We build welding cells for small steel and stainless fabrications, and skilled hand welders are hard to find.
We need a floor-standing six-axis arc welding robot arm that arrives complete with TIG torch, wire feeder and wire spool.

1. Volume is 1,500 a year. It sells in the middle price class, so cost matters, but not ahead of reliability.
2. It carries 6 kg at the tool flange and reaches 1.4 m from its upright turning axis to the wrist centre.
3. The body turns at least 150° each way. The wrist bends at least 120° each way from straight.
4. Speeds are at least 180°/s on the three main axes, 360°/s on the next two and 540°/s on the last.
5. It returns to a taught point within ±0.1 mm.
6. With welding gear and a full spool it weighs no more than 210 kg, and a crane can lift it.
7. It bolts to our floor plates: four M16 anchors on a 300 mm square.
8. The tool flange follows ISO 9409-1-40-4-M6.
9. It runs from our cabinet: three-phase 200 V, 2,600 W for the axis motors in all, and two cables with 48-pole plugs of size 16 B.
10. Filler wire is 1.2 mm, on 12.5 kg spools 270 mm across and 103 mm wide with a 50.5 mm bore.
11. Welding current is 200 A. None of it may pass through the arm.
12. The cells are dusty and full of spatter, and run two shifts. Wiring for drives and sensors must be protected.
13. It holds its pose when power fails. It remembers its position for two years switched off.
14. If control fails and the body turns past its range at full speed, it must be stopped mechanically, at the cost of one cheap piece.
15. People will pull on the welding gear: allow 200 N by hand.

The designer's answer:

**What the brief asks of each axis**

1. The link lengths follow from the reach. The shoulder stands 160 mm ahead of the turning axis and 430 mm up, the lower arm is 580 mm, and the wrist centre lies 650 mm ahead of and 125 mm above the elbow. Stretched out, that is 160 + 580 + √(650² + 125²) = 1,402 mm.

2. Six AC servos share the 2,600 W: 750, 1,000, 550 and three of 100 W. Each has a holding brake and an absolute encoder. Loads marked * are estimates with 6 kg on the flange, still to be tested.

| Axis | Ratio | Speed, at motor rpm | Load, N m | Rated / peak, N m |
|---|---|---|---|---|
| J1 turn | 32.54 × 74/20 | 210°/s, 4,210 | acceleration only | 240 / 720 |
| J2 shoulder | 160 | 210°/s, 5,600 | 421* | 430 / 1,290 |
| J3 elbow | 125 | 210°/s, 4,375 | 141* | 185 / 550 |
| J4 roll | 30 × 58/22 | 420°/s, 5,540 | 11.3* | 13 / 44 |
| J5 bend | 50 × 24/18 | 420°/s, 4,670 | 11.6* | 16 / 34 |
| J6 twist | 50 | 620°/s, 5,170 | 6.1 | 7 / 23 |

The motors may run at 6,000 rpm. J6's load is 6 kg × 9.81 × 0.104 m, a lever on the safe side: the torch leans in and lies nearer the axis. J2 sets the limits for everything beyond it.

**Where the heavy things ride**

3. The spool rides on the turning body. On the elbow its 13.3 kg would add 13.3 × 9.81 × 0.58 = 76 N m to J2, which has 9 to spare. The 4 kg feeder does ride on the elbow, because a short conduit to the torch feeds wire more evenly.

4. Base and turning body are cast iron: their weight loads no motor. Lower arm, elbow, forearm and wrist are aluminium A356, because iron is about 2.7 times as dense.

5. The lower arm stands on one side and is cranked. A fork would need a second bearing at both joints, and its cheek would stand where the J2 and J3 motors sit on their axes. The price is twist in a single arm, so a 7 mm web under the cable trough closes it to a box.

**Getting wires through turning joints**

6. J1's reducer is hollow and its motor stands 70.5 mm to one side, driving a centre gear. A motor on the axis would be simpler, but would block the harness. The harness has 730 mm between its ties, so 165° of turn twists it by about 226° per metre. Acetal liners keep it off the steel tube.

7. At J2 and J3 the harness crosses outside in a 28 mm sleeve, and runs under a cover between them. J4 is hollow again, with a 22 mm bore for the wrist motors' wires.

8. The torch cable stays outside. Its 28 mm sleeve won't pass that 22 mm bore, and a larger hollow reducer would add weight where J2 can least bear it. A sprung ring on a rod carries the cable over the forearm.

9. The J5 and J6 motors lie in the forearm and drive by belts. Placed on the J5 axis, a motor would stand 96 mm out beside the fork, in the torch's way. J6 continues through a pair of mitre gears, so J5's motion also turns J6, and the controller corrects for it.

**Keeping 200 A out of the arm**

10. A 12 mm phenolic disc, a cap and four glass-fibre sleeves separate the torch bracket from the flange and its screws. The feeder stands on 40 mm phenolic blocks whose upper and lower screws don't meet. The welding lead passes the feeder on its own post.

**Stopping a runaway**

11. A steel block on the body meets a rubber-faced tongue of soft S235 in the base at about 168°, just past the 165° software limit. A run at full speed and reach brings about 400 J (estimate, with the motor off). The tongue is 20 × 22 mm, with a plastic modulus of 20 × 22²/4 = 2,420 mm³. At about 390 MPa it resists with 940 N m, so it bends by 400/940 = 0.43 rad, or 24°. If the motor still drives at its peak of 720 N m, the tongue bends by 0.65 rad, or 37°, while the body turns 0.29 rad further: 400 + 720 × 0.29 = 609 J go in, and 940 × 0.65 = 611 J are taken up. The block would ride over at about 49°. A tongue 16 mm wide would resist with only 500 N m, and a driven block would ride over it. The block's edge pushes 47 mm above the tongue's foot, with 940/0.047 = 20 kN. Its own nose bears that 21 mm from its root: 420 N m, or 420,000/(20 × 20²/6) = 315 MPa at its surface when 20 mm wide. C45 starts to yield about there, but the whole section gives way only at half as much again. A nose of 14 mm would see 640 MPa and bend. A hard tongue would pass the blow to the castings. Urethane pads end J2 and J3.

**Keeping grease in and dirt out**

12. Lip seals and O-rings close the J1 to J3 reducers. The J2 input lip runs at π × 0.035 × 5,600/60 = 10.3 m/s, so it is FKM; the others are NBR. Foam collars close the notches where the harness leaves body and elbow.

13. At J4 and J5 the reducers' crossed rollers locate the joint. The second bearing floats with at least 1 mm to each side, so the two don't fight.

**Gear that people pull on**

14. The hanger rod is 14 mm 42CrMo4, quenched and tempered. As the elbow tilts, 200 N can act at up to 350 mm from the upper nut and gives 70 N m; at the M14 thread's 11.5 mm core that is about 460 MPa. Mild steel would stay bent. The frame round the rod steadies it sideways, but is too thin to help against a forward pull.

15. The spool stand is 6 mm S355. A pull at its worst angle acts 331 mm from the upper screws; with the spool it puts about 84 N m on the 70 mm of width that their holes leave: 200 MPa.

**Making 1,500 a year**

- Large housings: sand-cast with cores, then milled. This volume doesn't repay dies of that size.
- Forearm covers: one shape serves both sides, so 3,000 a year repay a die-casting die. Walls are 2.5 mm.
- Body cover: pressed, for the dome over the J1 motor. Other steel covers and brackets are laser-cut, and bent where needed.
- Spur gears: 16MnCr5, hobbed and case-hardened. Shafts and cable tubes are turned, with ground seats and seal tracks.
- J1 liners: moulded. Foam and rubber pieces: die-cut.
- Bought: motors, reducers, bearings, seals, belts, mitre gears, sockets, clamps, torch, feeder, collision sensor and spool.

**Building and servicing**

1. Fit tube, seal and stop tongue to the base. Bolt the J1 reducer to the body, set the body on the base, and bolt the carrier from below.
2. Snap in the liners; fit the J1 motor with its pinion.
3. Fit the J2 drive and the lower arm, then the elbow with its J3 drive.
4. Build the J4 drive on the bench, slide it in, and add forearm, wrist and flange.
5. Fit the wrist motors and tension their belts in the plates' slots.
6. Lay in the harnesses, close the clamps and covers, then add the welding gear.
7. Zero each axis with a 4 mm gauge key, or at J5 a 4 mm pin.

A new battery plugs in before the old one comes off. The J4 pinion comes out with its motor.

**Check against the brief**

1. Price: not costed; the parts must be priced at 1,500 a year before release.
2. Reach: met, 1,402 mm. Payload: to be tested, as J2 has only 2% in hand on an estimated load. There is no balancer; if the load proves higher, J2 needs one, as a stronger motor would exceed the cabinet's 2,600 W.
3. Ranges: turn met, ±165°. Wrist bend: to be tested. The joint gives ±140°, only with the torch turned away from the forearm, but the torch cable may allow less than the 120° asked.
4. Speeds: not shown under load. Motor rpm allows 210, 420 and 620°/s against 180, 360 and 540, but lifting 421 N m at 180°/s takes about 3.1 N m at 4,800 rpm from J2's motor; check this on its torque curve before release. The motors have their rated torque only to 3,000 rpm, which is 112°/s at J2; faster moves must be short.
5. Repeatability: to be tested. Play of 0.12 mm in the J1 gears alone is 0.09 mm at full reach, or about ±0.05.
6. Mass: to be tested. The 174 kg is only a budget, so weigh the first one. Three M12 threads take eye bolts, which bear 240 kg each at up to 45° (DIN 580); the pose in which the arm hangs steadily has yet to be worked out.
7. Floor plate: met, four 18 mm holes on a 300 mm square. With the arm over a corner, J2's peak puts 1,290/0.424 = 3.0 kN on one anchor; even an M16 of class 4.6 bears 35 kN.
8. Flange: met, four M6 on a 40 mm circle, a 25 mm recess and a 50 mm rim. The insulating disc repeats its recess, bolt circle and dowel hole for the torch bracket.
9. Cabinet: met, 2,600 W and two 16 B sockets.
10. Spool: met, on a 50 mm spindle.
11. Insulation: to be tested on each arm.
12. Wiring: to be tested in spatter, as the loops at J2 and J3 are sleeved but exposed. Life in two shifts isn't shown: work it out for reducers, bearings and flexing wires.
13. Pose: to be tested. Each motor has a brake, and J2's must hold 421/160 = 2.6 N m. Memory: to be tested; I estimate three years.
14. Runaway: to be tested, with the motor off and with it driving. By calculation the tongue stops the body in both cases, as it bends by 37° at most and the block would ride over at about 49°. Renewing the tongue means lifting the body off. Before release the castings and the arm's reducers must be checked for the push of 20 kN, and the buyer asked whether a runaway may also cost the work of lifting the body.
15. Hand pull: to be tested. Rod and stand hold by calculation, at 460 MPa of about 900 and 200 of 355; shelf, spool arm and torch bracket are unproven and need the same sums.

Weak spots still open:
- At the ends of the wrist's ranges the torch cable bends to about R15 and twists by about 340°, well past usual practice. Its length of 950 mm from ring to torch has little tolerance. All-day programs should keep J6 within ±180°. A lead or water hose that breaks there can burn or shock someone, so before release the controller must bar every wrist pose that bends or twists the cable more than its makers allow. Which poses these are has to be found on the first arm; until then none is barred. If that leaves less than 120° of wrist bend, the cable needs another length or route, which the model doesn't have.
- The wire conduit needs a test with J2 and J3 both fully back.
- The first castings need a check for voids at the body's stop boss and in the elbow's roof.

design.py (build123d, millimetres) builds the pieces and their assembly, and ends with product, the parts list, where each made piece names the folder of its shop programs. Its other words: bodies: what moves as one, the first standing still; joins: how the copies of a body hold; joints: a tree, each at 0 in the pose drawn; holds_by: the pair that keeps a setting, or hand, or load; couples: gears, screws, belts and cables; cables: drawn only; order: each copy with the way it comes from, and how far; show: about six seconds of the product at work; stands: false if it is held, hung or bolted down; mounted: what a wall, door or bench holds; carries: the load of its use; yearly: how many are made in a year; spec: the ratings, loads, sizes and flows of such a product; drives: what moves each axis; tools: tool points with their payload; unit: two parts of one bought reducer or screw; harnesses: wires and cables with their ends, holds and runs, cut to length. Part 1 of 5:

FILE: design.py
"""Six-axis arc welding robot, 6 kg payload and 1,402 mm reach, with spool, wire feeder and TIG torch."""
import math
from collections import namedtuple
from functools import cache

from build123d import *


# ---- Axes. In each link's frame x points forward, y to the robot's left and z up.
SHOULDER_X, SHOULDER_Z, ARM_LENGTH, ELBOW_RISE, FOREARM_LENGTH, WRIST_LENGTH = 160, 430, 580, 125, 650, 100
ARM_LEAN, ELBOW_FOLD, WRIST_BEND, FLANGE_TURN = -24, 35, 64, -45
BASE = BODY = Rot(0, 0, -90)
ARM = BODY * Pos(SHOULDER_X, 0, SHOULDER_Z) * Rot(0, ARM_LEAN, 0)
ELBOW = ARM * Pos(0, 0, ARM_LENGTH) * Rot(0, ELBOW_FOLD, 0)
FOREARM = ELBOW * Pos(0, 0, ELBOW_RISE)
WRIST = FOREARM * Pos(FOREARM_LENGTH, 0, 0) * Rot(0, WRIST_BEND, 0)
TOOL = WRIST * Plane((WRIST_LENGTH, 0, 0), (0, 0, 1), (1, 0, 0)).location * Rot(0, 0, FLANGE_TURN)  # z leaves the flange
# The bracket holds the torch beside J6 and leans it in. Neck and wire guide are turned against bracket and supply
TORCH_OFFSET, MOUNT_ANGLE, TORCH_TURN = 104, 10, 45
MOUNT = Pos(0, 0, -WRIST_LENGTH) * Rot(0, -MOUNT_ANGLE, 0) * Pos(TORCH_OFFSET, 0, WRIST_LENGTH) * Rot(0, 0, TORCH_TURN)
FRAMES = {"base": BASE, "body": BODY, "lower arm": ARM, "elbow": ELBOW, "forearm": FOREARM, "wrist": WRIST, "tool": TOOL, "torch": TOOL * MOUNT}
MOVES_WITH = {**{link: link for link in FRAMES}, "torch": "tool"}


def up(z, x=0, y=0):
    return Plane((x, y, z), (1, 0, 0), (0, 0, 1))


def down(z, x=0, y=0):
    return Plane((x, y, z), (1, 0, 0), (0, 0, -1))


def left(y, x=0, z=0):
    return Plane((x, y, z), (1, 0, 0), (0, 1, 0))


def right(y, x=0, z=0):
    return Plane((x, y, z), (1, 0, 0), (0, -1, 0))


def front(x, y=0, z=0):
    return Plane((x, y, z), (0, 1, 0), (1, 0, 0))


def rear(x, y=0, z=0):
    return Plane((x, y, z), (0, -1, 0), (-1, 0, 0))


def on(plane, x=0, y=0, z=0, turn=0, flip=False):
    """A plane shifted, turned and perhaps turned over within another."""
    return Plane(plane.location * Pos(x, y, z) * Rot(0, 0, turn) * Rot(180 * flip, 0, 0))


def polar(radius, angle, centre=(0, 0)):
    return centre[0] + radius * math.cos(math.radians(angle)), centre[1] + radius * math.sin(math.radians(angle))


def ring(circle, count, first=0):
    return [polar(circle / 2, first + 360 * k / count) for k in range(count)]


def grid(xs, ys):
    return [(x, y) for x in xs for y in ys]


# ---- Shop standards
STOCK, DRAFT, LEAD_IN, PLAY, PRESS, BOND, COVER = 3, 1.5, 0.5, 0.06, 0.07, 0.03, 2
RING_FIT, JOURNAL_FIT = 0.02, 0.008  # a bearing's H7 seat is so much larger than its outside, and its ground k5 shaft than its bore
CORD, GLAND_WIDTH, GLAND_DEPTH = 2, 3, 1.5  # an O-ring is squeezed by 25%, and fills 70% of its groove
SEAL_OVERSIZE = 0.4  # on the diameter of a shaft seal, at its rim and at its lip
PILOT_FIT, DOWEL_FIT = 0.04, 0.015  # a pilot (h7) is so much smaller than its H7 seat, and the hole that holds a dowel than the dowel
PITCH = {3: 0.5, 4: 0.7, 5: 0.8, 6: 1, 8: 1.25, 10: 1.5, 12: 1.75, 14: 2}
TAP_DRILL = {3: 2.5, 4: 3.3, 5: 4.2, 6: 5, 8: 6.8, 10: 8.5, 12: 10.2}
CLEARANCE = {3: 3.4, 4: 4.5, 5: 5.5, 6: 6.6, 8: 9, 10: 11, 12: 13.5, 14: 15.5}
COUNTERBORE = {3: 6.5, 4: 8, 5: 10, 6: 11, 8: 14.5}
HEAD = {3: (5.5, 2.5), 4: (7, 3), 5: (8.5, 4), 6: (10, 5), 8: (13, 6), 10: (16, 8)}  # ISO 4762: head, key
KEY = {8: (3, 1.2), 14: (5, 2), 16: (5, 2), 22: (6, 2.5)}  # as on servo motors, by shaft: width, height above the shaft
Seat = namedtuple("Seat", "plane steps")  # a stepped bore under a face: (diameter, depth) from the mouth inward
WASHERS = {"Washer screw": {4: (9, 0.8), 5: (10, 1), 6: (12, 1.6), 8: (16, 1.6)}, "Earth screw": {4: (8, 1.5)}}  # captive, by kind and size: diameter, thickness
Bolts = namedtuple("Bolts", "link plane points size length grip through kind", defaults=[0, "Screw"])  # plane: the tapped face
Round = namedtuple("Round", "start outside inside", defaults=[()])  # a turned piece: (diameter, up to z) from start

# ---- Bought drives in catalogue frame sizes, with shafts and bolt rings to the robot maker's order
Motor = namedtuple("Motor", "square flange stator brake encoder cap pilot circle screw shaft reach")
MOTOR_750 = Motor(80, 8, 70, 30, 22, 66, 70, 90, 6, 14, 31)
MOTOR_1000 = Motor(130, 12, 97, 40, 25, 92, 110, 145, 8, 22, 40)
MOTOR_550 = Motor(100, 10, 102, 40, 20, 76, 95, 115, 6, 16, 32)
MOTOR_100 = Motor(40, 6, 52, 28, 16, 36, 30, 46, 4, 8, 15)
SOCKET_RISE = 4
Cycloid = namedtuple("Cycloid", "flange barrel pilot carrier bore under face height ratio")
CYCLOID_1 = Cycloid(222, 190, 182, 150, 62, 40, 60, 68, 32.54)
CYCLOID_2 = Cycloid(183, 160, 150, 125, 38, 40, 62, 70, 161)
CYCLOID_3 = Cycloid(133, 115, 108, 90, 28, 36, 56, 62, 126)
CASE_START, MAIN_BEARING_Z, MAIN_BEARING_WIDTH, MAIN_BEARING_DEPTH, ECCENTRIC = 8, 10, 12, 12, 1.3
Wave = namedtuple("Wave", "case output face shaft tail neck shoulder hollow ratio")
WAVE_4 = Wave(Round(-12, [(110, 0), (92, 34)]), 80, 40, 38, -23, 42, -18, 29, 30)
WAVE_5 = Wave(Round(-7, [(80, 0), (64, 16)]), 52, 21, 8, -21, 12, -11, 0, 50)
WAVE_6 = Wave(Round(-18, [(54, 0), (79, 10)]), 44, 20, 8, -52, 12, -37.5, 0, 50)
Gear = namedtuple("Gear", "module teeth width")
J1_PINION, J1_GEAR, J4_PINION, J4_GEAR, MITRE = Gear(1.5, 20, 14), Gear(1.5, 74, 12), Gear(1, 22, 8), Gear(1, 58, 8), Gear(1.25, 20, 5)
BACKLASH, MITRE_BACK = 0.06, 24
MITRE_SHIM = Round(0, [(14, 0.5)], [(8, 0.5)])  # chosen to give the mounting distance
BELT_PITCH, BELT_WIDTH, BELT_BACK, PITCH_LINE, SMALL_PULLEY, LARGE_PULLEY = 5, 6, 1.7, 0.57, 18, 24  # HTD 5M
PULLEY_WIDTH, PULLEY_FLANGE = 10, 2
GROOVE_DEPTH, GROOVE_ROOT, GROOVE_FLANK, GROOVE_TIP = 2.16, 1.56, 7, 0.48  # HTD 5M groove: depth, root radius, flank angle, tip radius
SEALS = {"J1": (190, 215, 12), "tube": (45, 60, 7), "J2": (160, 190, 13), "J2 input": (35, 50, 8),
         "J3": (115, 140, 12), "J3 input": (25, 40, 7), "J4": (95, 115, 12), "J4 tube": (26, 34, 4),
         "wrist": (8, 16, 7)}  # bore, outside, width
SEAL_RUBBER = {**dict.fromkeys(SEALS, "rubber NBR"), "J2 input": "rubber FKM"}  # the J2 input gear runs too fast for a lip of NBR
BEARINGS, BALLS = {6818: (90, 115, 13), 6810: (50, 65, 7), 698: (8, 19, 6)}, {6818: 7, 6810: 4}


def sealed_pilot(unit, depth):
    """The first steps of a seat: the recess for the O-ring round a reducer's pilot, and the pilot's bore."""
    return [(unit.pilot + 2 * GLAND_WIDTH, GLAND_DEPTH), (unit.pilot, depth)]


# ---- Base
BASE_D, BASE_TOP, BASE_WALL, PLINTH_D = 320, 172, 8, 338
FOOT_SQUARE, FOOT_HOLE, FOOT_RADIUS, FOOT_ROOT, FOOT_HEIGHT, FOOT_SPOT = 300, 18, 32, 54, 26, 38
FOOT_PINS, FOOT_PIN = ring(362, 4, 45), (16, 8, 8)  # for locating pins: diameter, depth, hole above
DECK_UNDER, DECK_TOP, DECK_BOSS, BASE_MOUTH, BASE_FLOOR = 64, 80, 204, 250, 16
BOX_REAR, BOX_HALF, BOX_TOP = -278, 92, 160  # connector box
WELL_X, WELL_SIZE, WELL_FLOOR, WELL_HOLE = -231, (62, 152), 124, (0, -60, 24)  # battery well
BOX_WINDOW, BOX_WINDOW_Z, BOX_PLATE = (146, 92), 66, (174, 120)
J1_SEAT = Seat(up(104), [(SEALS["J1"][1], 14), (200, 18), (CYCLOID_1.carrier, 24), (46, 40)])
FLOOR_RECESS = Seat(down(0), [(286, 8)])
J1_TUBE = Round(-3, [(52, 0), (46 + PRESS, DECK_TOP - DECK_UNDER), (SEALS["tube"][0], 129)], [(39, 129)])
# Two liners with bell mouths keep the harness off the tube. A bead on each snaps into a groove
LINER_D, LINER_BORE, LINER_LENGTH, LINER_DRAFT, LINER_SHOULDER = J1_TUBE.inside[0][0] - 0.2, 36, 65.5, 0.55, 43
LINER_BELL = (20, 16, 55)  # radius, height, diameter of its rim
LINER_BEAD, LINER_GROOVE = (39.7, 12, 17), (40, 11.8, 18)  # diameter, and from where to where behind the tube's end
# Beyond its range, the body's stop block meets a soft steel tongue inside the base's drum. A run at full speed and reach bends the tongue over
# by about 24 degrees, or 37 if the motor still drives, and the tongue is renewed. The foot of each lies in a pocket under two screws
STOP_FOOT, STOP_NOSE, STOP_CORNER, STOP_RADIUS, STOP_SCREWS = (20, 64, 8), (20, 29), 4.5, 133, [(0, -22), (0, 22)]  # nose: length, height
TONGUE_WIDTH, TONGUE_HEIGHT, TONGUE_ROOT, TONGUE_SCREWS = 22, 77, 4, [(0, -26), (0, 26)]
TONGUE_FOOT, TONGUE_CORNER, TONGUE_SEAT = (20, 74, 18), 8.5, up(92, -STOP_RADIUS)
TONGUE_PAD, TONGUE_SINK, STOP_BUFFER = (-20, 23, -44, 44, 3), 6, (18, 12, 4)  # the iron round its seat
WELL_DRAIN, WELL_DRAIN_SIZE = right(-163, 0, 82.5), (8, 18)  # lets out what the body's drains drop: diameter, depth
BOX_POST, BOX_POST_SIZE = right(-BOX_HALF - 2.5, -246, 84), (10, 24)  # hexagon post for the works' earth strap: across flats, length
SOCKET_CUTOUT, SOCKET_FLANGE, SOCKET_HOOD, SOCKET_HOLES = (36, 86), (43, 113, 4), (43, 93, 29), grid((-16, 16), (-51.5, 51.5))  # housing size 16 B
SOCKET_SPACING, SOCKET_TAIL, SOCKET_PLATE = 72, 15, 5
J1_INLET, INLET_RISER, INLET_RIB = left(162, 0, 71), up(86, 0, 95), 20  # grease goes in through the deck and up under the reducer
BATTERY_PAD, PAD_FITTED = (44, 14, 4), 3  # one under the pack and one on the lid; drawn free, and squeezed to 3
BOARD_SIZE, BOARD_HOLES, BOARD_SPACER, BATTERY = (50, 60, 1.6), [(-8, -25), (8, 25)], Round(0, [(6, 3)], [(3.2, 3)]), (52, 16, 30)

# ---- Turning body
RIM_D, RIM_UNDER, RIM_TOP = 364, 178, 198
TUB_RADIUS, TUB_FRONT, TUB_ROOF, TUB_TOP, TUB_FLOOR, BODY_WALL, BODY_HALF = 168, 45, 287, 292, 186, 8, 178
LID_RADIUS, LID_FRONT, LID_LAND, DOME = 163, 14, 19, (136, 84, 20)  # dome: foot, crown, height
SPOOL_PAD_X, GEARBOX_D = (-48, 44), 236
# Seen from the side, the upright's front and back run out of the shoulder drum on tangents. Seen from the front, it spreads under the motor.
SHOULDER_D, SHOULDER_RIGHT, SHOULDER_COLLAR, SHOULDER_EDGES = 210, -102, 204, (9, 16)  # edges: right, left
UPRIGHT_LEAN, UPRIGHT_TOE, UPRIGHT_ANKLE = (29, 8), 161, 50  # lean: front, back
UPRIGHT_FRONT = [(-78, 180), (-78, 250, 120), (-95, 325, 120), (-95, 560), (0, 560), (0, 340, 26), (62, 310, 34), (70, 180)]  # y, z
UPRIGHT_ROOM = [(-70, 192), (-70, 251, 120), (-87, 326, 120), (-87, 400), (-8, 400), (-8, 335, 30), (54, 305, 26), (61, 192)]
# The cable duct falls toward the front to a low ledge. Between it and the upright, a hollow cheek meets the arm's pads with its top and its nose.
DUCT_SIDE, DUCT_EDGE = [(-65, 150), (122, 150), (120, 246, 16), (30, 286, 60), (-62, 286, 12)], 9  # x, z
DUCT_ROOM = [(-55, 189), (113, 189), (112, 241, 8), (28, 278, 52), (-54, 278, 6)]
CHEEK, CHEEK_Y = [(20, 200), (104, 200), (144, 235, 10), (128, 274, 12), (66, 321, 14), (22, 321, 10)], (-140, -60)  # x, z
CHEEK_ROOM = [(29, 226), (118, 226), (134, 238, 4), (121, 268, 5), (63, 311, 6), (31, 311, 4)]
SIDE_WINDOW = [(-44, 212, 10), (102, 212, 10), (102, 244, 6), (40, 272, 30), (-44, 272, 10)]
SIDE_COVER = [(-57, 198, 6), (116, 198, 6), (116, 244, 12), (29, 283, 56), (-57, 283, 8)]
MOTOR_PAD = [(-120, -50, 12), (-56, -50), (-55, -104, 12), (-2, -104, 12), (-2, -44, 12), (-22, -34, 6), (-22, 50, 12), (-120, 50, 12)]
STOP_BOSS = (118, 170, -38, 38, 6)  # over the pocket of the stop block
# Three M12 eye bolts lift the robot. In service, hexagon bolts close the two threads in the tub.
LIFTING_POINTS, LIFTING_BOSS, DRUM_EYE = [polar(149, 103), polar(149, 257)], (30, 26), up(SHOULDER_Z + 106, SHOULDER_X + 14, -30)  # boss: diameter, height
LIFTING_WASHER = Round(0, [(24, 2.5)], [(13, 2.5)])
SIDE_PLUG = (-22, 260)  # a spare hose port in the side cover
DRAINS, DRAIN_D = [polar(131, angle) for angle in (120, 158, 202, 240)], 6.8
J1_OFFSET = J1_GEAR.module * (J1_GEAR.teeth + J1_PINION.teeth) / 2
J1_REDUCER, J1_MOTOR, J1_GEAR_Z = up(DECK_TOP), on(down(TUB_FLOOR, -J1_OFFSET), turn=-90), 156
J1_CASE_SEAT = Seat(down(DECK_TOP + CYCLOID_1.face), [*sealed_pilot(CYCLOID_1, 10), (179, 30), (82, 34), (SEALS["tube"][1], 41), (50, 52)])
J1_MOTOR_SEAT = Seat(up(TUB_FLOOR, -J1_OFFSET), [(MOTOR_750.pilot, 4), (38, 33)])
J1_PINION_BLANK = Round(0, [(33, J1_PINION.width), (25, 24)], [(MOTOR_750.shaft, 24)])
END_WASHER, J1_OUTLET = Round(0, [(20, 1.5)], [(4.3, 1.5)]), up(TUB_FLOOR + STOCK, -45, 64)
J1_GEAR_BLANK = Round(0, [(114, J1_GEAR.width)], [(56, J1_GEAR.width)])
J2_REDUCER, J2_MOTOR = right(-42, SHOULDER_X, SHOULDER_Z), right(3, SHOULDER_X, SHOULDER_Z)
J2_SEAT = Seat(right(SHOULDER_RIGHT, SHOULDER_X, SHOULDER_Z), [(SEALS["J2"][1], 38), (176, 54), (CYCLOID_2.carrier, 60)])
J2_MOTOR_SEAT = Seat(on(J2_MOTOR, flip=True), [(MOTOR_1000.pilot, 6), (106, 27), (SEALS["J2 input"][1], 35), (42, 45)])

# ---- Lower arm
ARM_ROWS = [(15, -126, -107, 90, 6), (60, -146, -107, 82, 12), (100, -170, -106, 69, 14), (145, -180, -103, 59, 14),
            (260, -180, -94, 54, 14), (390, -180, -84, 51, 14), (450, -152, -77, 51, 14), (505, -106, -67, 55, 12),
            (540, -88, -65, 59, 8), (570, -81, -65, 62, 6)]  # z, outer y, inner y, half depth, corner
ARM_ROOM = [(112, -150, -118, 46, 8), (150, -166, -112, 49, 8), (260, -166, -103, 45, 8), (385, -166, -94, 42, 8),
            (445, -143, -87, 42, 8), (485, -116, -81, 40, 8), (506, -96, -77, 40, 8)]
ARM_SIDE, ARM_COVER_Z, ARM_COVER_HALF = -176, (134, 402), (50, 43)
# The conduit lies in a trough. Its floor is a web from wall to wall, which closes the arm to a box against twist
TROUGH_FLOOR, TROUGH_WIDTH, ARM_WEB = [(-141, 40), (-141, 400), (-128, 450), (-112, 520)], 58, 7  # y, z
CORE_WINDOWS, CORE_WINDOW_D = (190, 275, 360), 22
Hub = namedtuple("Hub", "seat d rim crown")
SHOULDER_HUB = Hub(Seat(left(J2_REDUCER.origin.Y - CYCLOID_2.face), [*sealed_pilot(CYCLOID_2, 10), (130, 16)]), 200, 22, 32)
J3_REDUCER, J3_MOTOR = right(-6), right(30)
ELBOW_HUB = Hub(Seat(left(J3_REDUCER.origin.Y - CYCLOID_3.face, 0, ARM_LENGTH), [*sealed_pilot(CYCLOID_3, 8), (94, 13)]), 144, 20, 27)
HUB_RIB, HUB_RIB_Y = [(-9, -68, 7), (9, -68, 7), (13, 62), (-13, 62)], (-124, -141)  # runs from the trough across the shoulder hub: x, z
HUB_SUMP = (60, 5)  # diameter and depth
EARTH_BOSS, EARTH_BOSS_D = right(TROUGH_FLOOR[0][0] - 2, 14, 318), 13
Pad = namedtuple("Pad", "d height edge")
STOP_PAD, LOW_PAD, PAD_STUD, PAD_DIMPLE = Pad(34, 26, 7), Pad(26, 10, 3), (8, 10), (8, 5)
PAD_SEATS = [front(62, -121, 156), front(55, -96, 466), rear(-76, -124, 118)]  # the last ends the way back of J2
LOW_PAD_SEAT = rear(-54, -105, 470)  # ends the opening of J3

# ---- Elbow
ELBOW_D, ELBOW_WALL, ELBOW_REAR, ELBOW_FRONT, ELBOW_RIGHT, ELBOW_LEFT, BAY_SIDE = 156, 6.5, -75, 140, -60, 86, -132
# From a square back the housing swells to a round nose, and its keel rises from the J3 drum to that nose.
ELBOW_ROWS = [(-79, -4, 203, 57, 57, 72, 73, 12, 16), (-30, -36, 209, 57, 57, 62, 84, 14, 28), (25, -58, 213, 57, 57, 40, 96, 16, 46),
              (60, -44, 213, 57, 60, 36, 102, 24, 54), (90, -8, 212, 57, 74, 44, 102, 38, 66), (118, 24, 211, 66, 84, 62, 94, 58, 77),
              (143, 40, 210, 84, 84, 84, 84, 82, 82)]  # x, bottom, top; right and left side, each low and high; corners low and high
MOTOR_RELIEF = [(-110, -110), (77, -110), (77, 77, 76), (-110, 77)]  # leaves the J3 motor its room: x, z
NOSE_WALL, REAR_WALL = 19, 10
BAY = [(-18, 124, 14), (72, 62, 14), (134, 62, 20), (134, 203, 24), (-18, 203, 20)]
BAY_ROOM = [(-10, 128, 8), (74, 70, 8), (125, 70, 12), (125, 194, 16), (-10, 194, 12)]
BAY_WINDOW = [(2, 134, 10), (78, 82, 10), (111, 82, 10), (111, 179, 10), (2, 179, 10)]
BAY_COVER = [(-13, 126, 10), (73, 67, 10), (127, 67, 14), (127, 196, 18), (-13, 196, 14)]
REAR_WINDOW, REAR_COVER, REAR_CENTRE = (88, 84), (118, 112), (5, 139)
LUG_TOP, LUG_THICK = 226, 16
LEDGE_FACE, LEDGE, LEDGE_THICK = on(rear(ELBOW_REAR, *REAR_CENTRE), z=-8), (-4, 64, 0, 23), 12  # inside the rear window, for tie and earth
LEDGE_CUT = (-11, 43, -8, 31, 6.5)
J3_SEAT = Seat(right(ELBOW_RIGHT), [(SEALS["J3"][1], 34), (128, 48), (CYCLOID_3.carrier, 54)])
J3_MOTOR_SEAT = Seat(on(J3_MOTOR, flip=True), [(MOTOR_550.pilot, 6), (84, 21), (SEALS["J3 input"][1], 28), (32, 36)])
NOSE = front(ELBOW_FRONT, 0, ELBOW_RISE)  # the J4 drive is laid out from this face
J4_SEAT = Seat(NOSE, [(126, 16)])
J4_HOUSING_SKIN = [(125.9, -9), (125.9, 0), (170, 0), (140, 98)]  # diameter, z
J4_HOUSING_ROOM = [(80, 27), (128, 27, 8), (128, 69, 8), (80, 69)]  # cored
J4_HOUSING_BORE = [(116, 6), (92, 42), (106, 71), (BEARINGS[6818][1] + RING_FIT, 98)]
J4_OFFSET = J4_GEAR.module * (J4_GEAR.teeth + J4_PINION.teeth) / 2
J4_REDUCER, J4_GEAR_Z = on(NOSE, z=6), -25
GEAR_CASE_D, GEAR_CASE_HEIGHT, GEAR_CASE_DEPTH, GEAR_CASE_HOLE, GEAR_ROOM = 125, 26, 20, 30, 3
# Its pilot sets the gears' centre distance. It bears on the reducer's flange alone, and stands 0.5 off the housing.
GEAR_CASE = Round(0, [(GEAR_CASE_D, 22.5), (J4_HOUSING_BORE[0][0] - PILOT_FIT, GEAR_CASE_HEIGHT)], [SEALS["J4 tube"][1:], (GEAR_CASE_HOLE, GEAR_CASE_HEIGHT)])
J4_MOTOR = on(NOSE, y=J4_OFFSET, z=-6 - GEAR_CASE_HEIGHT)
J4_GEAR_BLANK = Round(0, [(60, J4_GEAR.width), (46, 12)], [(41, 3.5), (28, J4_GEAR.width), (WAVE_4.shaft, 12)])
J4_PINION_BLANK = Round(0, [(24, J4_PINION.width)], [(MOTOR_100.shaft, J4_PINION.width)])  # comes out through the motor's pilot hole
# The reducers' crossed rollers locate J4 and J5. The outer rings of the 6818 and the 6810 float in their seats, with 1 free to each side.
J4_SHAFT = Round(42, [(88, 71), (90 + JOURNAL_FIT, 85), (SEALS["J4"][0], 99.5), (139, 110)], [(WAVE_4.output, 46), (27, 54), (76, 110)])
J4_TUBE = Round(-40, [(26, 46), (27 + PRESS, 54), (31, 57)], [(22, 57)])

# ---- Forearm and wrist
FOREARM_ROOT, FOREARM_WIDTH, ROOT_THICK, ROOT_SPIGOT, FOREARM_THROAT = 250, 140, 12, (76 - PILOT_FIT, 4), 56
FOREARM_HALF, FOREARM_RADIUS, FORK_HALF, FORK_DEPTH = 52, 47, 38, 110
FOREARM_WALL, FOREARM_SIDE, FORK_WAY, FORK_BOSS = 6, 9, 42.5, 88  # behind its bosses the fork is wider, for the wrist's nose
# Casting and covers share one skin, round at the root and flatter toward the wrist. The seams between them run straight.
FOREARM_ROWS = [(246, 69), (290, 64), (370, 50), (460, 39), (550, 32), (620, 30), (650, 30)]  # x, radius of the flanks
FOREARM_WINDOW = [(322, -22.5, 6), (528, -22.5, 6), (528, 22.5, 6), (322, 22.5, 6)]
SHELL_START, SHELL_HEIGHT, SHELL_WALL, SHELL_DRAFT, SHELL_SEAT = FOREARM_ROOT + ROOT_THICK + 0.4, FOREARM_WIDTH / 2 - FOREARM_HALF, 2.5, 3, 3
SHELL_SCREWS, SHELL_RIM = grid((292, 372, 462, 596), (-36, 36)), FOREARM_RADIUS - 0.7  # the rim stands upright, for gate and trimming die
SHELL_NOSE = [(FOREARM_LENGTH + 36.5, 0)]  # on the left this screw goes into the flange of the J5 reducer
J5_SPAN, J6_SPAN, PULLEY_Y = 147.4, 230, 56  # belts of 400 and 550
PLATE_WAY, PLATE_SINK = (53, 71, 4), 1  # the pocket that guides a motor's plate
J5_MOTOR, J6_MOTOR = left(FOREARM_HALF - PLATE_SINK, FOREARM_LENGTH - J5_SPAN), right(PLATE_SINK - FOREARM_HALF, FOREARM_LENGTH - J6_SPAN)
MOTOR_PLATE, PLATE_SLOTS, PLATE_TRAVEL = (48, 70, 4), grid((-13, 13), (-28.5, 28.5)), 3
J5_REDUCER = right(45, FOREARM_LENGTH)
J5_SEAT = Seat(left(FOREARM_HALF, FOREARM_LENGTH), [(80.5, 7), (64, 14)])
FORK_BEARING_SEAT = Seat(right(-FOREARM_HALF, FOREARM_LENGTH), [(BEARINGS[6810][1] + RING_FIT, 12), (61, 14)])
WRIST_D, WRIST_HALF, WRIST_NECK_D, WRIST_NOSE_D, WRIST_NOSE = 96, 36, 70, 80, 62
J6_REDUCER = front(WRIST_NOSE)
WRIST_DRIVE_SEAT = Seat(left(WRIST_HALF), [(67, 8), (WAVE_5.output, 12)])
WRIST_GEAR_SEAT = Seat(right(-WRIST_HALF), [(34, 54)])
J6_SEAT = Seat(J6_REDUCER, [(54, 19), (30, 54)])
TRUNNION = Round(24, [(34 - PILOT_FIT, 36), (50 + JOURNAL_FIT, 48), (54, 51)],
                 [(19 + RING_FIT, 30), (16, 32), (13, 37), (SEALS["wrist"][1], 45), (19 + RING_FIT, 51)])  # the seal lies between the two bearings
BEVEL_SHAFT, BEVEL_KEYS, BEVEL_KEY_LENGTH = Round(10, [(8 - BOND, 24), (8 + JOURNAL_FIT, 51), (11, 56), (8 - BOND, 66)]), (17, 61), 8
TOOL_FLANGE = Round(-22, [(64, -6), (50, 0)], [(WAVE_6.output, -18), (8, -10), (25, 0)])  # ISO 9409-1-40-4-M6: rim 50 h8, recess 25 H7

# ---- Zero of the axes: a gauge key of 4 enters the notches of both links, or at J5 a pin of 4 both holes
Mark = namedtuple("Mark", "plane start end depth", defaults=[3])  # along the plane's x
ZERO_WIDTH, ZERO_LUG = 4, (107, 16, 15)  # the lugs that carry J2's notches: reach, width, length
ZERO_MARKS = {"J1 base": Mark(on(up(BASE_TOP), turn=45), 148, 164), "J1 body": Mark(on(down(RIM_UNDER), turn=-45), 148, 187),
              "J2 body": Mark(J2_SEAT.plane, 97, 112), "J2 arm": Mark(SHOULDER_HUB.seat.plane, 97, 112),
              "J3 arm": Mark(ELBOW_HUB.seat.plane, 67, 82), "J3 elbow": Mark(J3_SEAT.plane, 67, 82),
              "J4 housing": Mark(on(up(J4_HOUSING_SKIN[-1][1]), turn=90), 66, 74), "J4 shaft": Mark(on(up(J4_SHAFT.outside[-1][1]), turn=90), 66, 74, 11),
              "J6 wrist": Mark(on(J6_SEAT.plane, turn=-90), 35, 44), "J6 flange": Mark(on(down(TOOL_FLANGE.start), turn=180), 28.5, 36)}
J5_ZERO = {"fork": (on(FORK_BEARING_SEAT.plane, y=37), FOREARM_HALF - FORK_HALF), "wrist": (on(WRIST_GEAR_SEAT.plane, y=37), 6)}  # mouth, depth

# ---- Cable holders
Tie = namedtuple("Tie", "thick height screw")
TIE_WIDTH, TIE_TOE, TIE_LEG, TIE_HOLES = 24, 7, -20, [(-6, 0), (6, 0)]
LOW_TIE, TALL_TIE = Tie(2, 54, 8), Tie(3, 90, 10)  # the tall one keeps the harness on the J1 axis up to the cover
Clamp = namedtuple("Clamp", "bore width height length span")
CONDUIT_D = 28.5
CONDUIT_CLAMP, CABLE_CLAMP, NOTCH_WIDTH, NOTCH_DEPTH = Clamp(CONDUIT_D, 50, 34, 18, 40), Clamp(CONDUIT_D, 48, 36, 14, 38), 36, 34
# In body and elbow, two stacking screws hold the conduit's clamp on a cast web, and the cover's screws go into their heads
ANCHOR_CLAMP, ANCHOR_SADDLE, STACKING_HEAD = Clamp(CONDUIT_D, 54, 22, 18, 44), 33, 8  # saddle: diameter; head: across flats
ANCHOR_WEBS, ANCHOR_WEB, ANCHOR_SPOT = {"body": (-30, 60, -12, 70, 5), "elbow": (-30, 30, -45, 12, 5)}, 14, (64, 28, 6.5)
COLLAR_BORE, COLLAR_THICK = 29, 12  # a slit foam collar shuts each notch round the harness

# ---- Welding gear
SPOOL_X, SPOOL_Z, SPOOL_D, SPOOL_WIDTH, SPOOL_BORE, SPOOL_CORE, SPOOL_CHEEK = -62, 545, 270, 103, 50.5, 150, 5
WIRE_COIL = Round(SPOOL_CHEEK, [(222, SPOOL_WIDTH - SPOOL_CHEEK)], [(SPOOL_CORE, SPOOL_WIDTH - SPOOL_CHEEK)])
STAND_THICK, STAND_PATH = 6, [(181, 212), (181, 505), (229, 592), (229, 642)]  # y, z
STAND_OUTLINE = [(-46, 212, 6), (42, 212, 6), (42, 400), (70, 470), (70, 516), (38, 516), (38, 602), (58, 642, 4), (-48, 642, 8), (-82, 602), (-82, 516),
                 (-118, 516), (-118, 470), (-46, 330)]  # x, z
STAND_WINGS = [(-118, 6), (70, 6), (70, 49), (38, 86), (-154, 86), (-118, 16)]  # x, and up the slant of the crank
SPOOL_FACE, SPOOL_ARM_THICK = left(232, SPOOL_X, SPOOL_Z), 4
SPOOL_ARM, SPOOL_ARM_PATH = on(SPOOL_FACE, turn=-30), [(-52, 2), (192, 2), (192, 76)]
SPOOL_ARM_OUTLINE = [(-50, -36, 44), (178, -127), (200, -127), (200, -33), (178, -33), (14, 50, 48), (-50, 50, 48)]
OUTLET_SIDE, OUTLET_HEIGHT, OUTLET_EAR, LIP_HEIGHT = -80, 54, 40, 34  # the lip is low, but for the ear behind the outlet's block
OUTLET_GUIDE, OUTLET_BLOCK, OUTLET_LUG = Round(-16, [(20, 0), (30, 84)], [(5, 84)]), (42, 42, 46), (-38, 0, -12, 12, 3)  # the lug carries the clamping screw
# A washer keyed to the spindle takes the spool's rub, so the spool can't turn the hub nut; a wave spring behind the felt gives the drag.
HUB_THREAD, HUB_PITCH, HUB_SHOULDER, HUB_END = 16, 1.5, 127, 147
SPINDLE = Round(0, [(70, 8), (50, HUB_SHOULDER), (HUB_THREAD, HUB_END)])
DRAG_SPRING, THRUST_WASHER = Round(8, [(63, 16)], [(52, 16)]), Round(16, [(63, 18)], [(50.2, 18)])
DRAG_WASHER = Round(18, [(70, 20)], [(50.5, 20)])
TAB_WASHER, WASHER_TAB, HUB_KEYWAY = Round(123, [(67, 124.2)], [(50.2, 124.2)]), (7.8, 22), (8, 21.5, 114)  # DIN 462: width, radius, start
HUB_NUT = Round(TAB_WASHER.outside[0][1], [(75, 132), (50, HUB_END)], [(51, HUB_SHOULDER), (18, HUB_SHOULDER + 4), (HUB_THREAD, HUB_END)])
HUB_FLUTES, HUB_FLUTE_D = ring(56, 6, 30), 14
# The shelf is located by its front tab alone. Its tail lies on the elbow's rear lug, and is screwed down through slots
SHELF_THICK, SHELF_TOP, SHELF_Y, SHELF_TAB, SHELF_TAB_END, SHELF_TRAVEL, SHELF_CORNER = 6, 244, (-140, 96), -50, 204, 3, (56, 30)
SHELF_FRONT, SHELF_LIP, SHELF_WINDOWS = 138, 204, [(-12, 62, -56, 56, 14), (-36, 22, -118, -70, 14)]  # the lip stiffens the left edge
# A post carries the welding lead past the feeder.
POST_THICK, POST_HEIGHT, POST_TOE, POST_FOOT = 3, 130, 36, up(SHELF_TOP, 100, -98)
POST_OUTLINE = [(-66, 0), (26, 0), (26, 100, 8), (-6, 128, 8), (-24, 114, 6), (-24, 74, 10), (-66, 58, 8)]
POST_CLAMP = on(right(POST_FOOT.origin.Y, POST_FOOT.origin.X, SHELF_TOP + 100), turn=-52)
INSULATOR, INSULATOR_X, FEEDER_Y = (30, 70, 40), (-35, 85), -18
FEEDER = up(SHELF_TOP + INSULATOR[2], 25, FEEDER_Y)
FEED_SIDE, FEED_HEIGHT, FEED_TILT, FEEDER_HALF, FEED_NIPPLE = -42, 72, 15, 80, 26  # the wire's y and z in the feeder, and how it climbs toward the torch
FEED_HEAD = on(right(0, 0, FEED_HEIGHT), turn=FEED_TILT)  # x runs along the wire, z toward the rolls
FEED_MOTOR_FACE, VALVE_STUD = on(FEED_HEAD, 0, -6, -14), Bolts("elbow", up(FEED_HEIGHT + 20, 6 - FEEDER_HALF, 30), [(0, 0)], 6, 8, 0)
FEED_ROLLS, FEED_KNOB = grid((-22, 22), (-16.5, 16.5)), 52
FEEDER_PORTS = {"control": (rear(-88, 32, 72), 22, 10),  # mouth, diameter, length
                "gas": (front(82, -4, 122).rotated((0, -35, 0)), 14, 34), "sensor": (front(72, 20, 120).rotated((0, -35, 0)), 12, 24)}
HANGER_D, HANGER_AT, HANGER_RISE, HANGER_REACH, HANGER_BEND, HANGER_THREAD = 14, (119, 22), 251, 275, 42, 44
HANGER_SWING = 12  # to the left, out of the way of the torch
# A tall rectangular frame stays the rod, which passes through both its flanges.
FRAME_FOOT, FRAME_THICK, FRAME_HEIGHT, FRAME_DEPTH, FRAME_Y, FRAME_WINDOW = up(SHELF_TOP, *HANGER_AT), 3, 124, (-13, 18), (-54, 12), (-44, 2, 14, 90, 4)
HANGER_EYE, HANGER_TIP = 6, 10  # the cross hole, and the rod beyond it
SPRING_LENGTH, SPRING_D, SPRING_SWING, RING_D = 160, 18, 46, 36
SPRING_EYE, SPRING_DROP, SPRING_ROLL = 12, 11.2, 9  # the eye's radius, its centre under the cross hole, and its turn in that hole
BRACKET_THICK, BRACKET_WIDTH, BRACKET_GRIP, BRACKET_PILOT = 20, 56, 12, (25 - PILOT_FIT, 4)
SENSOR_D, SENSOR_Z, SENSOR_SOCKET, SENSOR_PILOT = 48, (74, 146), Plane(Rot(0, 0, -TORCH_TURN) * front(28, 0, 26).location), (20, 3)
SENSOR_FLUTES, SENSOR_FLUTE_D = ring(SENSOR_D + 3, 6, 30 - TORCH_TURN), 8
# A disc, a cap and four sleeves insulate the torch's bracket from the flange and its screws; a steel plate spreads their force on the cap
DISC_THICK, CAP_THICK, CAP_PLATE, CAP_SEAT = 12, 4, (55, 4), BRACKET_WIDTH + 4  # plate: diameter, thickness
DISC = Round(-BRACKET_PILOT[1], [(BRACKET_PILOT[0], 0), (CAP_SEAT, DISC_THICK)], [(12, 7), (TOOL_FLANGE.inside[-1][0], DISC_THICK)])
SCREW_SLEEVE, SLEEVE_HOLE = Round(0, [(8, 27)], [(6.2, 27)]), 8.5
# A cranked arm with a window joins the bracket's foot on the flange to its head over the sensor.
BRACKET_SIDE = [(0, 9), (54, 9, 16), (60, 62), (58, 89), (26, 83, 8), (21, 58, 10), (32, 48, 6), (32, 23), (0, 23)]  # x, z, as cast
BRACKET_WINDOW, BRACKET_WEB = [(38, 22, 4.5), (48.5, 22, 4.5), (52, 52, 4.5), (38, 52, 4.5)], 34
BRACKET_HEAD, BRACKET_SUNK = (52, 28), 10  # head: diameter, height
TORCH_CLAMP, TORCH_SHANK, CLAMP_SLIT, CLAMP_EAR = (-27, 36, 49, 28), 24, 2, 22  # back, front, width, height
TORCH_KNEE, TORCH_SLANT, TORCH_BARREL, NOZZLE_LENGTH, TORCH_PORT, TORCH_GAS_DROP = 250, 25, 56, 42, (68, 202), 28
TORCH_SUPPLY, TORCH_BOSS = on(up(TORCH_PORT[1]), turn=-TORCH_TURN), 23
GUIDE_THICK, GUIDE_WIDTH, GUIDE_KNEE, GUIDE_SLANT, GUIDE_TAB, GUIDE_TRAVEL = 5, 28, TORCH_KNEE - 14, 20, 46, 6
# The guide arm is clamped between two hard insulators, under a steel plate. Their tongues lie in its slot, and keep it off the screws
GUIDE_INSULATOR, GUIDE_TONGUE, GUIDE_SLOT, GUIDE_PLATE = (30, 34, 3), (8.7, 2.3), 9, (26, 30, 5)  # tongue: width, height
GUIDE_SLEEVE, SLEEVE_FLATS = Round(-20, [(10, -2.5), (18, 34), (12, 52)], [(4, 36), (6.1, 52)]), 12  # the flats lie in the guide arm, and aim the tube
GUIDE_TUBE, GUIDE_BEND = (6, 1.5), (20, 65, 36, 18)  # tube and wall; straight, angle, radius, straight
TIP_LENGTH, TIP_BORE, TIP_STUD = 10, 1.3, (4, 5)  # screw-in tip for 1.2 wire
STICK_OUT = 13  # the wire meets the pool 3 under the electrode, at 20 degrees to the work

# ---- Where covers and clamps sit
FLOOR_FACE, BOX_FACE, WELL_FACE = on(FLOOR_RECESS.plane, z=-8), rear(BOX_REAR, 0, BOX_WINDOW_Z), up(BOX_TOP, WELL_X)
BOARD_FACE, BATTERY_FACE = up(WELL_FLOOR, WELL_X, -8), up(WELL_FLOOR + PAD_FITTED, WELL_X, 67)
SIDE_FACE, ARM_FACE, BAY_FACE, REAR_FACE = right(-BODY_HALF), right(ARM_SIDE), right(BAY_SIDE), rear(ELBOW_REAR, *REAR_CENTRE)
BODY_CLAMP, BAY_CLAMP = on(SIDE_FACE, 68, 243, turn=-24), on(BAY_FACE, 58, 120, turn=-30)
ARM_CLAMPS = [on(ARM_FACE, 0, 160), on(ARM_FACE, 0, 380)]
ANCHOR_FACES = {"body": BODY_CLAMP, "elbow": BAY_CLAMP}
CONDUIT_CLAMPS = [("body", BODY_CLAMP, "Anchor clamp-1"), *(("lower arm", face, f"Conduit clamp-{k}") for k, face in enumerate(ARM_CLAMPS, 1)),
                  ("elbow", BAY_CLAMP, "Anchor clamp-2")]
COLLARS = [("body", Plane(BODY_CLAMP.location * left(12, 0, -NOTCH_DEPTH / 2).location)), ("elbow", Plane(BAY_CLAMP.location * right(-29, 0, -NOTCH_DEPTH / 2).location))]
CABLE_CLAMPS = [("body", on(SIDE_FACE, 16, 243, COVER, -24)), ("lower arm", on(ARM_FACE, 0, 195, COVER)), ("lower arm", on(ARM_FACE, 0, 350, COVER)),
                ("elbow", POST_CLAMP)]
TIES = {"base": on(down(DECK_UNDER, *polar(80, 135)), turn=-30), "body": on(up(TUB_FLOOR, -29, -66), turn=90),
        "elbow": on(LEDGE_FACE, 26, 15), "forearm": on(right(-FOREARM_HALF), 336, 29)}
TIE_BRACKETS = {"base": (LOW_TIE, "Tie bracket-1"), "body": (TALL_TIE, "Tall tie bracket-1"), "elbow": (LOW_TIE, "Tie bracket-2"), "forearm": (LOW_TIE, "Tie bracket-3")}
EARTHS = {"base": (down(DECK_UNDER, -85, -35), (-1, 0, 0), 0), "body": (up(TUB_FLOOR, -46, -62), (0, -1, 0), 0), "lower arm": (EARTH_BOSS, (0, 0, -1), 9),
          "elbow": (on(LEDGE_FACE, 4, 11), (0, 0, -1), LEDGE_THICK), "forearm": (right(-FOREARM_HALF, 352, -30), (1, 0, 0), 10)}  # face, the lead's way, wall
BODY_GROMMET, ELBOW_GROMMET, GROMMET = (-12, 108), (-30, -18), Round(-2, [(26, 0), (20, COVER), (26, COVER + 2)], [(14, COVER + 2)])
FEEDER_GROMMET, GROMMET_SLOT = (-30, 22), 13  # the grommets are slit, and a slot to the cover's edge lets the finished harness in
GROMMETS = [("body", up(TUB_TOP, *BODY_GROMMET)), ("elbow", on(REAR_FACE, *ELBOW_GROMMET)), ("elbow", on(REAR_FACE, *FEEDER_GROMMET))]
FITTINGS = {"gas in": ("base", on(BOX_FACE, 0, 24, SOCKET_PLATE), SOCKET_PLATE), "air in": ("base", on(BOX_FACE, 0, -24, SOCKET_PLATE), SOCKET_PLATE),
            "air out": ("elbow", on(REAR_FACE, 26, 32, COVER), COVER)}  # link, outer face, its thickness
FITTING_TAIL = 18
GUIDE_FACE = rear(TORCH_CLAMP[0] - GUIDE_INSULATOR[2], 0, SENSOR_Z[1] + TORCH_CLAMP[3] / 2)
GUIDE_CORNER = (GUIDE_FACE.origin.X - GUIDE_THICK / 2, GUIDE_KNEE)
GUIDE = Pos(GUIDE_CORNER[0], 0, GUIDE_KNEE) * Rot(0, -GUIDE_SLANT, 0) * Pos(14 - GUIDE_TAB, 0, GUIDE_THICK / 2)
# Grease plugs are set with thread sealant; a nipple takes the place of one for filling.
J1_PLUGS = [Bolts("base", J1_INLET, [(0, 0)], 8, 9, 0), Bolts("body", J1_OUTLET, [(0, 0)], 8, 9, 0, 19)]
LIFTING = [Bolts("body", up(TUB_TOP), LIFTING_POINTS, 12, 25, 0, LIFTING_BOSS[1]), Bolts("body", DRUM_EYE, [(0, 0)], 12, 21, 0)]
POST_THREAD = Bolts("base", BOX_POST, [(0, 0)], 6, 8, 0, 11)
GREASE_WAY, INLET_WAYS = 54, [(J1_INLET, 71, 2), (INLET_RISER, 13, 1.2)]  # mouth, depth, the drill's point
GREASE_PORTS = {"body": [on(J2_MOTOR_SEAT.plane, 76, 0), on(J2_MOTOR_SEAT.plane, 0, -76)],
                "elbow": [on(J3_MOTOR_SEAT.plane, 58, 0), on(J3_MOTOR_SEAT.plane, 0, 58)],
                "lower arm": [on(hub.seat.plane, x, 0, 1.5 - hub.crown, flip=True) for hub in (SHOULDER_HUB, ELBOW_HUB) for x in (-20, 20)]}
SIDE_PORTS = {"elbow": [side(ELBOW_RISE + way * 76, ELBOW_FRONT + 56) for side, way in ((up, 1), (down, -1))],
              "wrist": [side(way * (WRIST_D / 2 + 1)) for side, way in ((up, 1), (down, -1))]}  # inlet and outlet of the J4 housing, and of the mitre gears' room
SIDE_PORT_WALLS = {"elbow": 15, "wrist": 35}  # how deep they are drilled
# The screws of each carrier lie between two O-rings. The fixed joints of the J4 gear case, the J4 shaft and the wrist are closed with liquid gasket.
O_RINGS = {"J1 inner": ("base", J1_REDUCER, 80), "J1 outer": ("base", J1_REDUCER, 135), "J1 case": ("body", J1_CASE_SEAT.plane, CYCLOID_1.pilot),
           "J2 inner": ("body", J2_REDUCER, 55), "J2 outer": ("body", J2_REDUCER, 106), "J2 case": ("lower arm", SHOULDER_HUB.seat.plane, CYCLOID_2.pilot),
           "J3 inner": ("elbow", J3_REDUCER, 40), "J3 outer": ("elbow", J3_REDUCER, 76), "J3 case": ("lower arm", ELBOW_HUB.seat.plane, CYCLOID_3.pilot),
           "J1 pilot": ("body", on(J1_MOTOR_SEAT.plane, z=GLAND_DEPTH - J1_MOTOR_SEAT.steps[0][1]), 65)}  # link, face, bore


def motor_bolts(link, face, motor, length, count=4, through=0):
    return Bolts(link, on(face, flip=True), ring(motor.circle, count, 45), motor.screw, length, motor.flange, through)


def clamp_bolts(link, face, clamp, length=10, grip=COVER):
    return Bolts(link, face, [(-clamp.span / 2, 0), (clamp.span / 2, 0)], 5, length, grip)


ANCHORS = {link: clamp_bolts(link, on(face, z=-NOTCH_DEPTH), ANCHOR_CLAMP, 30, ANCHOR_CLAMP.height) for link, face in ANCHOR_FACES.items()}
STACKING_THREAD = Bolts("", up(NOTCH_DEPTH - ANCHOR_CLAMP.height), [(0, 0)], 5, 8, COVER)

# ---- Screwed joints: class 12.9, set with thread locker, or for the earths with a spring and a toothed washer.
# On aluminium only those with a hardened washer take their full torque, and the rest that of class 8.8.
BOLTS = {
    "J1 carrier": Bolts("base", on(J1_REDUCER, flip=True), ring(112, 9, 0), 10, 30, DECK_TOP - DECK_UNDER),
    "J1 case": Bolts("body", J1_CASE_SEAT.plane, ring(207, 12, 0), 8, 35, CYCLOID_1.face - CYCLOID_1.under),
    "J1 gear": Bolts("body", up(J1_GEAR_Z), ring(69, 6), 4, 18, J1_GEAR.width, 8),
    "J1 motor": motor_bolts("body", J1_MOTOR, MOTOR_750, 16),
    "J1 pinion": Bolts("body", on(J1_MOTOR, z=MOTOR_750.reach), [(0, 0)], 4, 8, END_WASHER.outside[0][1]),

    "base stop": Bolts("base", TONGUE_SEAT, TONGUE_SCREWS, 8, 30, TONGUE_FOOT[2]),
    "body stop": Bolts("body", down(RIM_UNDER + STOP_FOOT[2], STOP_RADIUS), STOP_SCREWS, 8, 20, STOP_FOOT[2], RIM_TOP - RIM_UNDER - STOP_FOOT[2]),
    **{f"{link} earth": Bolts(link, face, [(0, 0)], 4, 10, 1, wall, "Earth screw") for link, (face, _, wall) in EARTHS.items()},
    "floor cover": Bolts("base", FLOOR_FACE, ring(268, 4, 45), 4, 8, COVER, BASE_FLOOR - 8),
    "connector plate": Bolts("base", BOX_FACE, grid((-80, 0, 80), (-53, 53)), 5, 12, SOCKET_PLATE),
    "sockets": Bolts("base", on(BOX_FACE, z=SOCKET_PLATE), [(side * SOCKET_SPACING / 2 + x, y) for side in (-1, 1) for x, y in SOCKET_HOLES], 4, 8,
                     SOCKET_FLANGE[2], SOCKET_PLATE),
    "battery cover": Bolts("base", WELL_FACE, grid((-36, 36), (-82, 82)), 4, 8, COVER),
    "board": Bolts("base", BOARD_FACE, BOARD_HOLES, 3, 10, 4.6, 6),
    "body cover": Bolts("body", up(TUB_TOP), [*(polar(154, a) for a in (95, 137.5, 180, 222.5, 265)), (8, -44), (8, 44)], 5, 10, COVER, 13),
    "side cover": Bolts("body", SIDE_FACE, [(-51, 222), (-51, 262), (109, 212), (109, 236), (30, 204), (8, 277.5)], 5, 10, COVER, 16),
    "J2 carrier": Bolts("body", on(J2_REDUCER, flip=True), ring(84, 9, 0), 10, 35, 18),
    "J2 motor": motor_bolts("body", J2_MOTOR, MOTOR_1000, 25),
    "J2 case": Bolts("lower arm", on(SHOULDER_HUB.seat.plane, flip=True), ring(170, 16, 11.25), 8, 30, 15, 22, "Washer screw"),
    "J3 case": Bolts("lower arm", on(ELBOW_HUB.seat.plane, flip=True), ring(123, 12, 15), 5, 25, 14, 20, "Washer screw"),
    "arm cover": Bolts("lower arm", ARM_FACE, [(side * x, z) for x, z in ((42, 150), (38, 275), (36, 360)) for side in (-1, 1)], 5, 10, COVER, 12),
    "J3 carrier": Bolts("elbow", on(J3_REDUCER, flip=True), ring(60, 9, 0), 8, 30, 15, kind="Washer screw"),
    "J3 motor": motor_bolts("elbow", J3_MOTOR, MOTOR_550, 20),
    "bay cover": Bolts("elbow", BAY_FACE, [(-6, 132), (-4, 185), (117, 185), (117, 76), (84, 74)], 4, 10, COVER, 12),
    "rear cover": Bolts("elbow", REAR_FACE, grid((-51, 51), (-48, 48)), 4, 10, COVER),
    "J4 housing": Bolts("elbow", NOSE, ring(152, 6, 0), 5, 40, 30),
    "J4 reducer": Bolts("elbow", on(J4_REDUCER, flip=True), [polar(51, a) for a in (0, 54, 126, 180, 234, 306)], 5, 50, GEAR_CASE_HEIGHT + 12),
    "J4 gear": Bolts("elbow", on(J4_REDUCER, z=WAVE_4.tail, flip=True), ring(33.5, 6, 30), 3, 10, J4_GEAR.width - J4_GEAR_BLANK.inside[0][1]),
    "J4 motor": motor_bolts("elbow", J4_MOTOR, MOTOR_100, 12, 2),
    "J4 shaft": Bolts("forearm", front(J4_REDUCER.origin.X + WAVE_4.face), ring(60, 8), 5, 16, 8),
    "forearm": Bolts("forearm", front(FOREARM_ROOT), [polar(61, side + a) for side in (0, 180) for a in (-17, 0, 17)], 6, 20, ROOT_THICK, 10.5),
    "J5 motor": motor_bolts("forearm", J5_MOTOR, MOTOR_100, 10, 2, MOTOR_PLATE[2]),
    "J6 motor": motor_bolts("forearm", J6_MOTOR, MOTOR_100, 10, 2, MOTOR_PLATE[2]),
    "J5 plate": Bolts("forearm", J5_MOTOR, PLATE_SLOTS, 4, 12, MOTOR_PLATE[2], FOREARM_SIDE, "Washer screw"),
    "J6 plate": Bolts("forearm", J6_MOTOR, PLATE_SLOTS, 4, 12, MOTOR_PLATE[2], FOREARM_SIDE, "Washer screw"),
    "J5 reducer": Bolts("forearm", on(J5_REDUCER, flip=True), ring(72, 8, 22.5), 3, 10, 4, 7),
    "left shell": Bolts("forearm", left(FOREARM_HALF), SHELL_SCREWS, 4, 10, SHELL_SEAT, FOREARM_SIDE + 1),
    "right shell": Bolts("forearm", right(-FOREARM_HALF), SHELL_SCREWS, 4, 10, SHELL_SEAT, FOREARM_SIDE + 1),
    "left nose": Bolts("forearm", left(FOREARM_HALF), SHELL_NOSE, 3, 8, SHELL_SEAT, -WAVE_5.case.start),
    "right nose": Bolts("forearm", right(-FOREARM_HALF), SHELL_NOSE, 3, 10, SHELL_SEAT),
    "J5 output": Bolts("wrist", right(J5_REDUCER.origin.Y - WAVE_5.face), ring(24, 6), 4, 12, 6),
    "trunnion": Bolts("wrist", WRIST_GEAR_SEAT.plane, ring(42, 4, 45), 3, 20, 15),
    "J6 reducer": Bolts("wrist", J6_REDUCER, ring(62, 8, 22.5), 3, 12, 6),
    "tool flange": Bolts("tool", up(WRIST_NOSE + WAVE_6.face - WRIST_LENGTH), ring(17, 6), 4, 16, 8),
    "torch bracket": Bolts("tool", up(0), ring(40, 4, 45), 6, 40, DISC_THICK + BRACKET_GRIP + CAP_THICK + CAP_PLATE[1]),
    "sensor": Bolts("torch", down(SENSOR_Z[0]), ring(32, 4), 5, 30, BRACKET_HEAD[1] - 6),
    "torch clamp": Bolts("torch", up(SENSOR_Z[1]), [polar(18.5, 135), polar(18.5, 225)], 5, 30, TORCH_CLAMP[3] - 6),
    "pinch": Bolts("torch", left(-CLAMP_SLIT / 2, 29, GUIDE_FACE.origin.Z), [(0, 0)], 5, 20, (CLAMP_EAR + CLAMP_SLIT) / 2, (CLAMP_EAR - CLAMP_SLIT) / 2),
    "guide arm": Bolts("torch", on(GUIDE_FACE, z=-GUIDE_INSULATOR[2]), [(0, -7), (0, 7)], 5, 25, 2 * GUIDE_INSULATOR[2] + GUIDE_THICK + GUIDE_PLATE[2]),
    "spool stand": Bolts("body", left(BODY_HALF, -2, 246), grid((-28, 28), (-20, 20)), 8, 16, STAND_THICK),
    "spool arm": Bolts("body", on(SPOOL_FACE, 56, -75), grid((-28, 28), (-10, 10)), 6, 10, SPOOL_ARM_THICK, STAND_THICK),
    "spindle": Bolts("body", on(SPOOL_ARM, z=SPOOL_ARM_THICK, flip=True), ring(30, 3, 60), 6, 16, SPOOL_ARM_THICK),
    "shelf front": Bolts("elbow", front(ELBOW_FRONT, -95, 214), [(-8, 0), (8, 0)], 6, 16, SHELF_THICK, LUG_THICK + 2),
    "shelf rear": Bolts("elbow", up(SHELF_TOP - SHELF_THICK, ELBOW_REAR + LUG_THICK / 2, -5), [(0, -25), (0, 25)], 6, 20, SHELF_THICK, kind="Washer screw"),
    "cable post": Bolts("elbow", POST_FOOT, [(-50, 24), (14, 24)], 6, 10, POST_THICK, SHELF_THICK),
    "hanger frame": Bolts("elbow", FRAME_FOOT, [(-4, -38)], 6, 10, FRAME_THICK, SHELF_THICK),
    "insulators": Bolts("elbow", down(SHELF_TOP, 0, FEEDER_Y), grid(INSULATOR_X, (-10, 10)), 6, 20, SHELF_THICK),
    "feeder": Bolts("elbow", FEEDER, grid((-60, 60), (-25, 25)), 6, 20, 8),
    "feed drive": Bolts("elbow", Plane(FEEDER.location * FEED_MOTOR_FACE.location), [(0, -26), (0, 34)], 5, 55, 46),
    "body clamp": clamp_bolts("body", BODY_CLAMP, ANCHOR_CLAMP, STACKING_THREAD.length),
    "bay clamp": clamp_bolts("elbow", BAY_CLAMP, ANCHOR_CLAMP, STACKING_THREAD.length),
    **{f"arm clamp {k}": clamp_bolts("lower arm", face, CONDUIT_CLAMP) for k, face in enumerate(ARM_CLAMPS, 1)},
    **{f"cable clamp {k}": clamp_bolts(link, on(face, flip=True), CABLE_CLAMP) for k, (link, face) in enumerate(CABLE_CLAMPS[:3], 1)},
    "cable clamp 4": clamp_bolts("elbow", on(POST_CLAMP, flip=True), CABLE_CLAMP, 12, POST_THICK),
    **{f"{link} tie": Bolts(link, TIES[link], TIE_HOLES, 4, tie.screw, tie.thick, FOREARM_SIDE * (link == "forearm")) for link, (tie, _) in TIE_BRACKETS.items()},
}

# ---- From the base to the torch, each joint has a pilot, and a dowel that clocks it
UNDER, ABOVE, DOWEL_LENGTH, DOWEL_TRAVEL = -1, 1, {4: 8, 6: 12}, 1
Dowel = namedtuple("Dowel", "link plane point d tight")  # half lies to each side of the joint's face; tight: the side that holds it
DOWELS = {joint: Dowel(*BOLTS[joint][:2], *pin) for joint, pin in {
    "J1 carrier": ((-56, 0), 6, ABOVE), "J1 case": (polar(103.5, 15), 6, UNDER), "J2 carrier": ((-42, 0), 6, ABOVE), "J2 case": ((-85, 0), 6, ABOVE),
    "J3 carrier": ((-30, 0), 6, ABOVE), "J3 case": ((-61.5, 0), 4, ABOVE), "J4 housing": (polar(73, 30), 6, UNDER), "J4 shaft": (polar(30, 22.5), 4, ABOVE),
    "forearm": ((0, 54), 6, UNDER), "J5 output": ((-21, 0), 4, ABOVE), "tool flange": ((-17, 0), 4, ABOVE), "torch bracket": ((20, 0), 6, ABOVE),
    "sensor": (polar(18, TORCH_TURN), 4, ABOVE), "torch clamp": (polar(20, 160), 4, ABOVE)}.items()}
DOWELS["disc"] = Dowel("tool", up(DISC_THICK), (-20, 0), 6, ABOVE)  # across from the flange's dowel, so that no steel bridges the disc
DOWELS["torch"] = Dowel("torch", up(SENSOR_Z[1] + TORCH_CLAMP[3]), (4, -16.5), 4, UNDER)  # of glass fibre


# ---------------------------------------------------------------- sketches and features
def outline(corners, plane=Plane.XY):
    """A face through corners (x, y) or (x, y, radius)."""
    spots, marks = [Vector(c[0], c[1]) for c in corners], []
    for k, corner in enumerate(corners):
        here = spots[k]
        if len(corner) < 3 or not corner[2]:
            marks.append([here])
            continue
        back, ahead = (spots[k - 1] - here).normalized(), (spots[(k + 1) % len(spots)] - here).normalized()
        half = math.acos(back.dot(ahead)) / 2
        run, sag = corner[2] / math.tan(half), corner[2] / math.sin(half) - corner[2]
        marks.append([here + back * run, here + (back + ahead).normalized() * sag, here + ahead * run])
    edges = []
    for mark, following in zip(marks, marks[1:] + marks[:1]):
        if len(mark) == 3:
            edges.append(Edge.make_three_point_arc(*mark))
        if (following[0] - mark[-1]).length > 1e-6:
            edges.append(Edge.make_line(mark[-1], following[0]))
    face = Face(Wire(edges))
    return (face if face.normal_at().Z > 0 else outline(corners[::-1])).moved(plane.location)


def span(x0, x1, y0, y1, radius=0):
    return [(x0, y0, radius), (x1, y0, radius), (x1, y1, radius), (x0, y1, radius)]


def oblong(width, height, radius=0):
    return span(-width / 2, width / 2, -height / 2, height / 2, radius)


def segment(radius, cut, corner, plane):
    """A disc whose front is cut off at x = cut."""
    with BuildSketch() as sketch:
        Circle(radius)
        split(bisect_by=Plane.YZ.offset(cut), keep=Keep.BOTTOM)
        fillet(sketch.vertices().group_by(Axis.X)[-1], corner)
    return sketch.face().moved(plane.location)
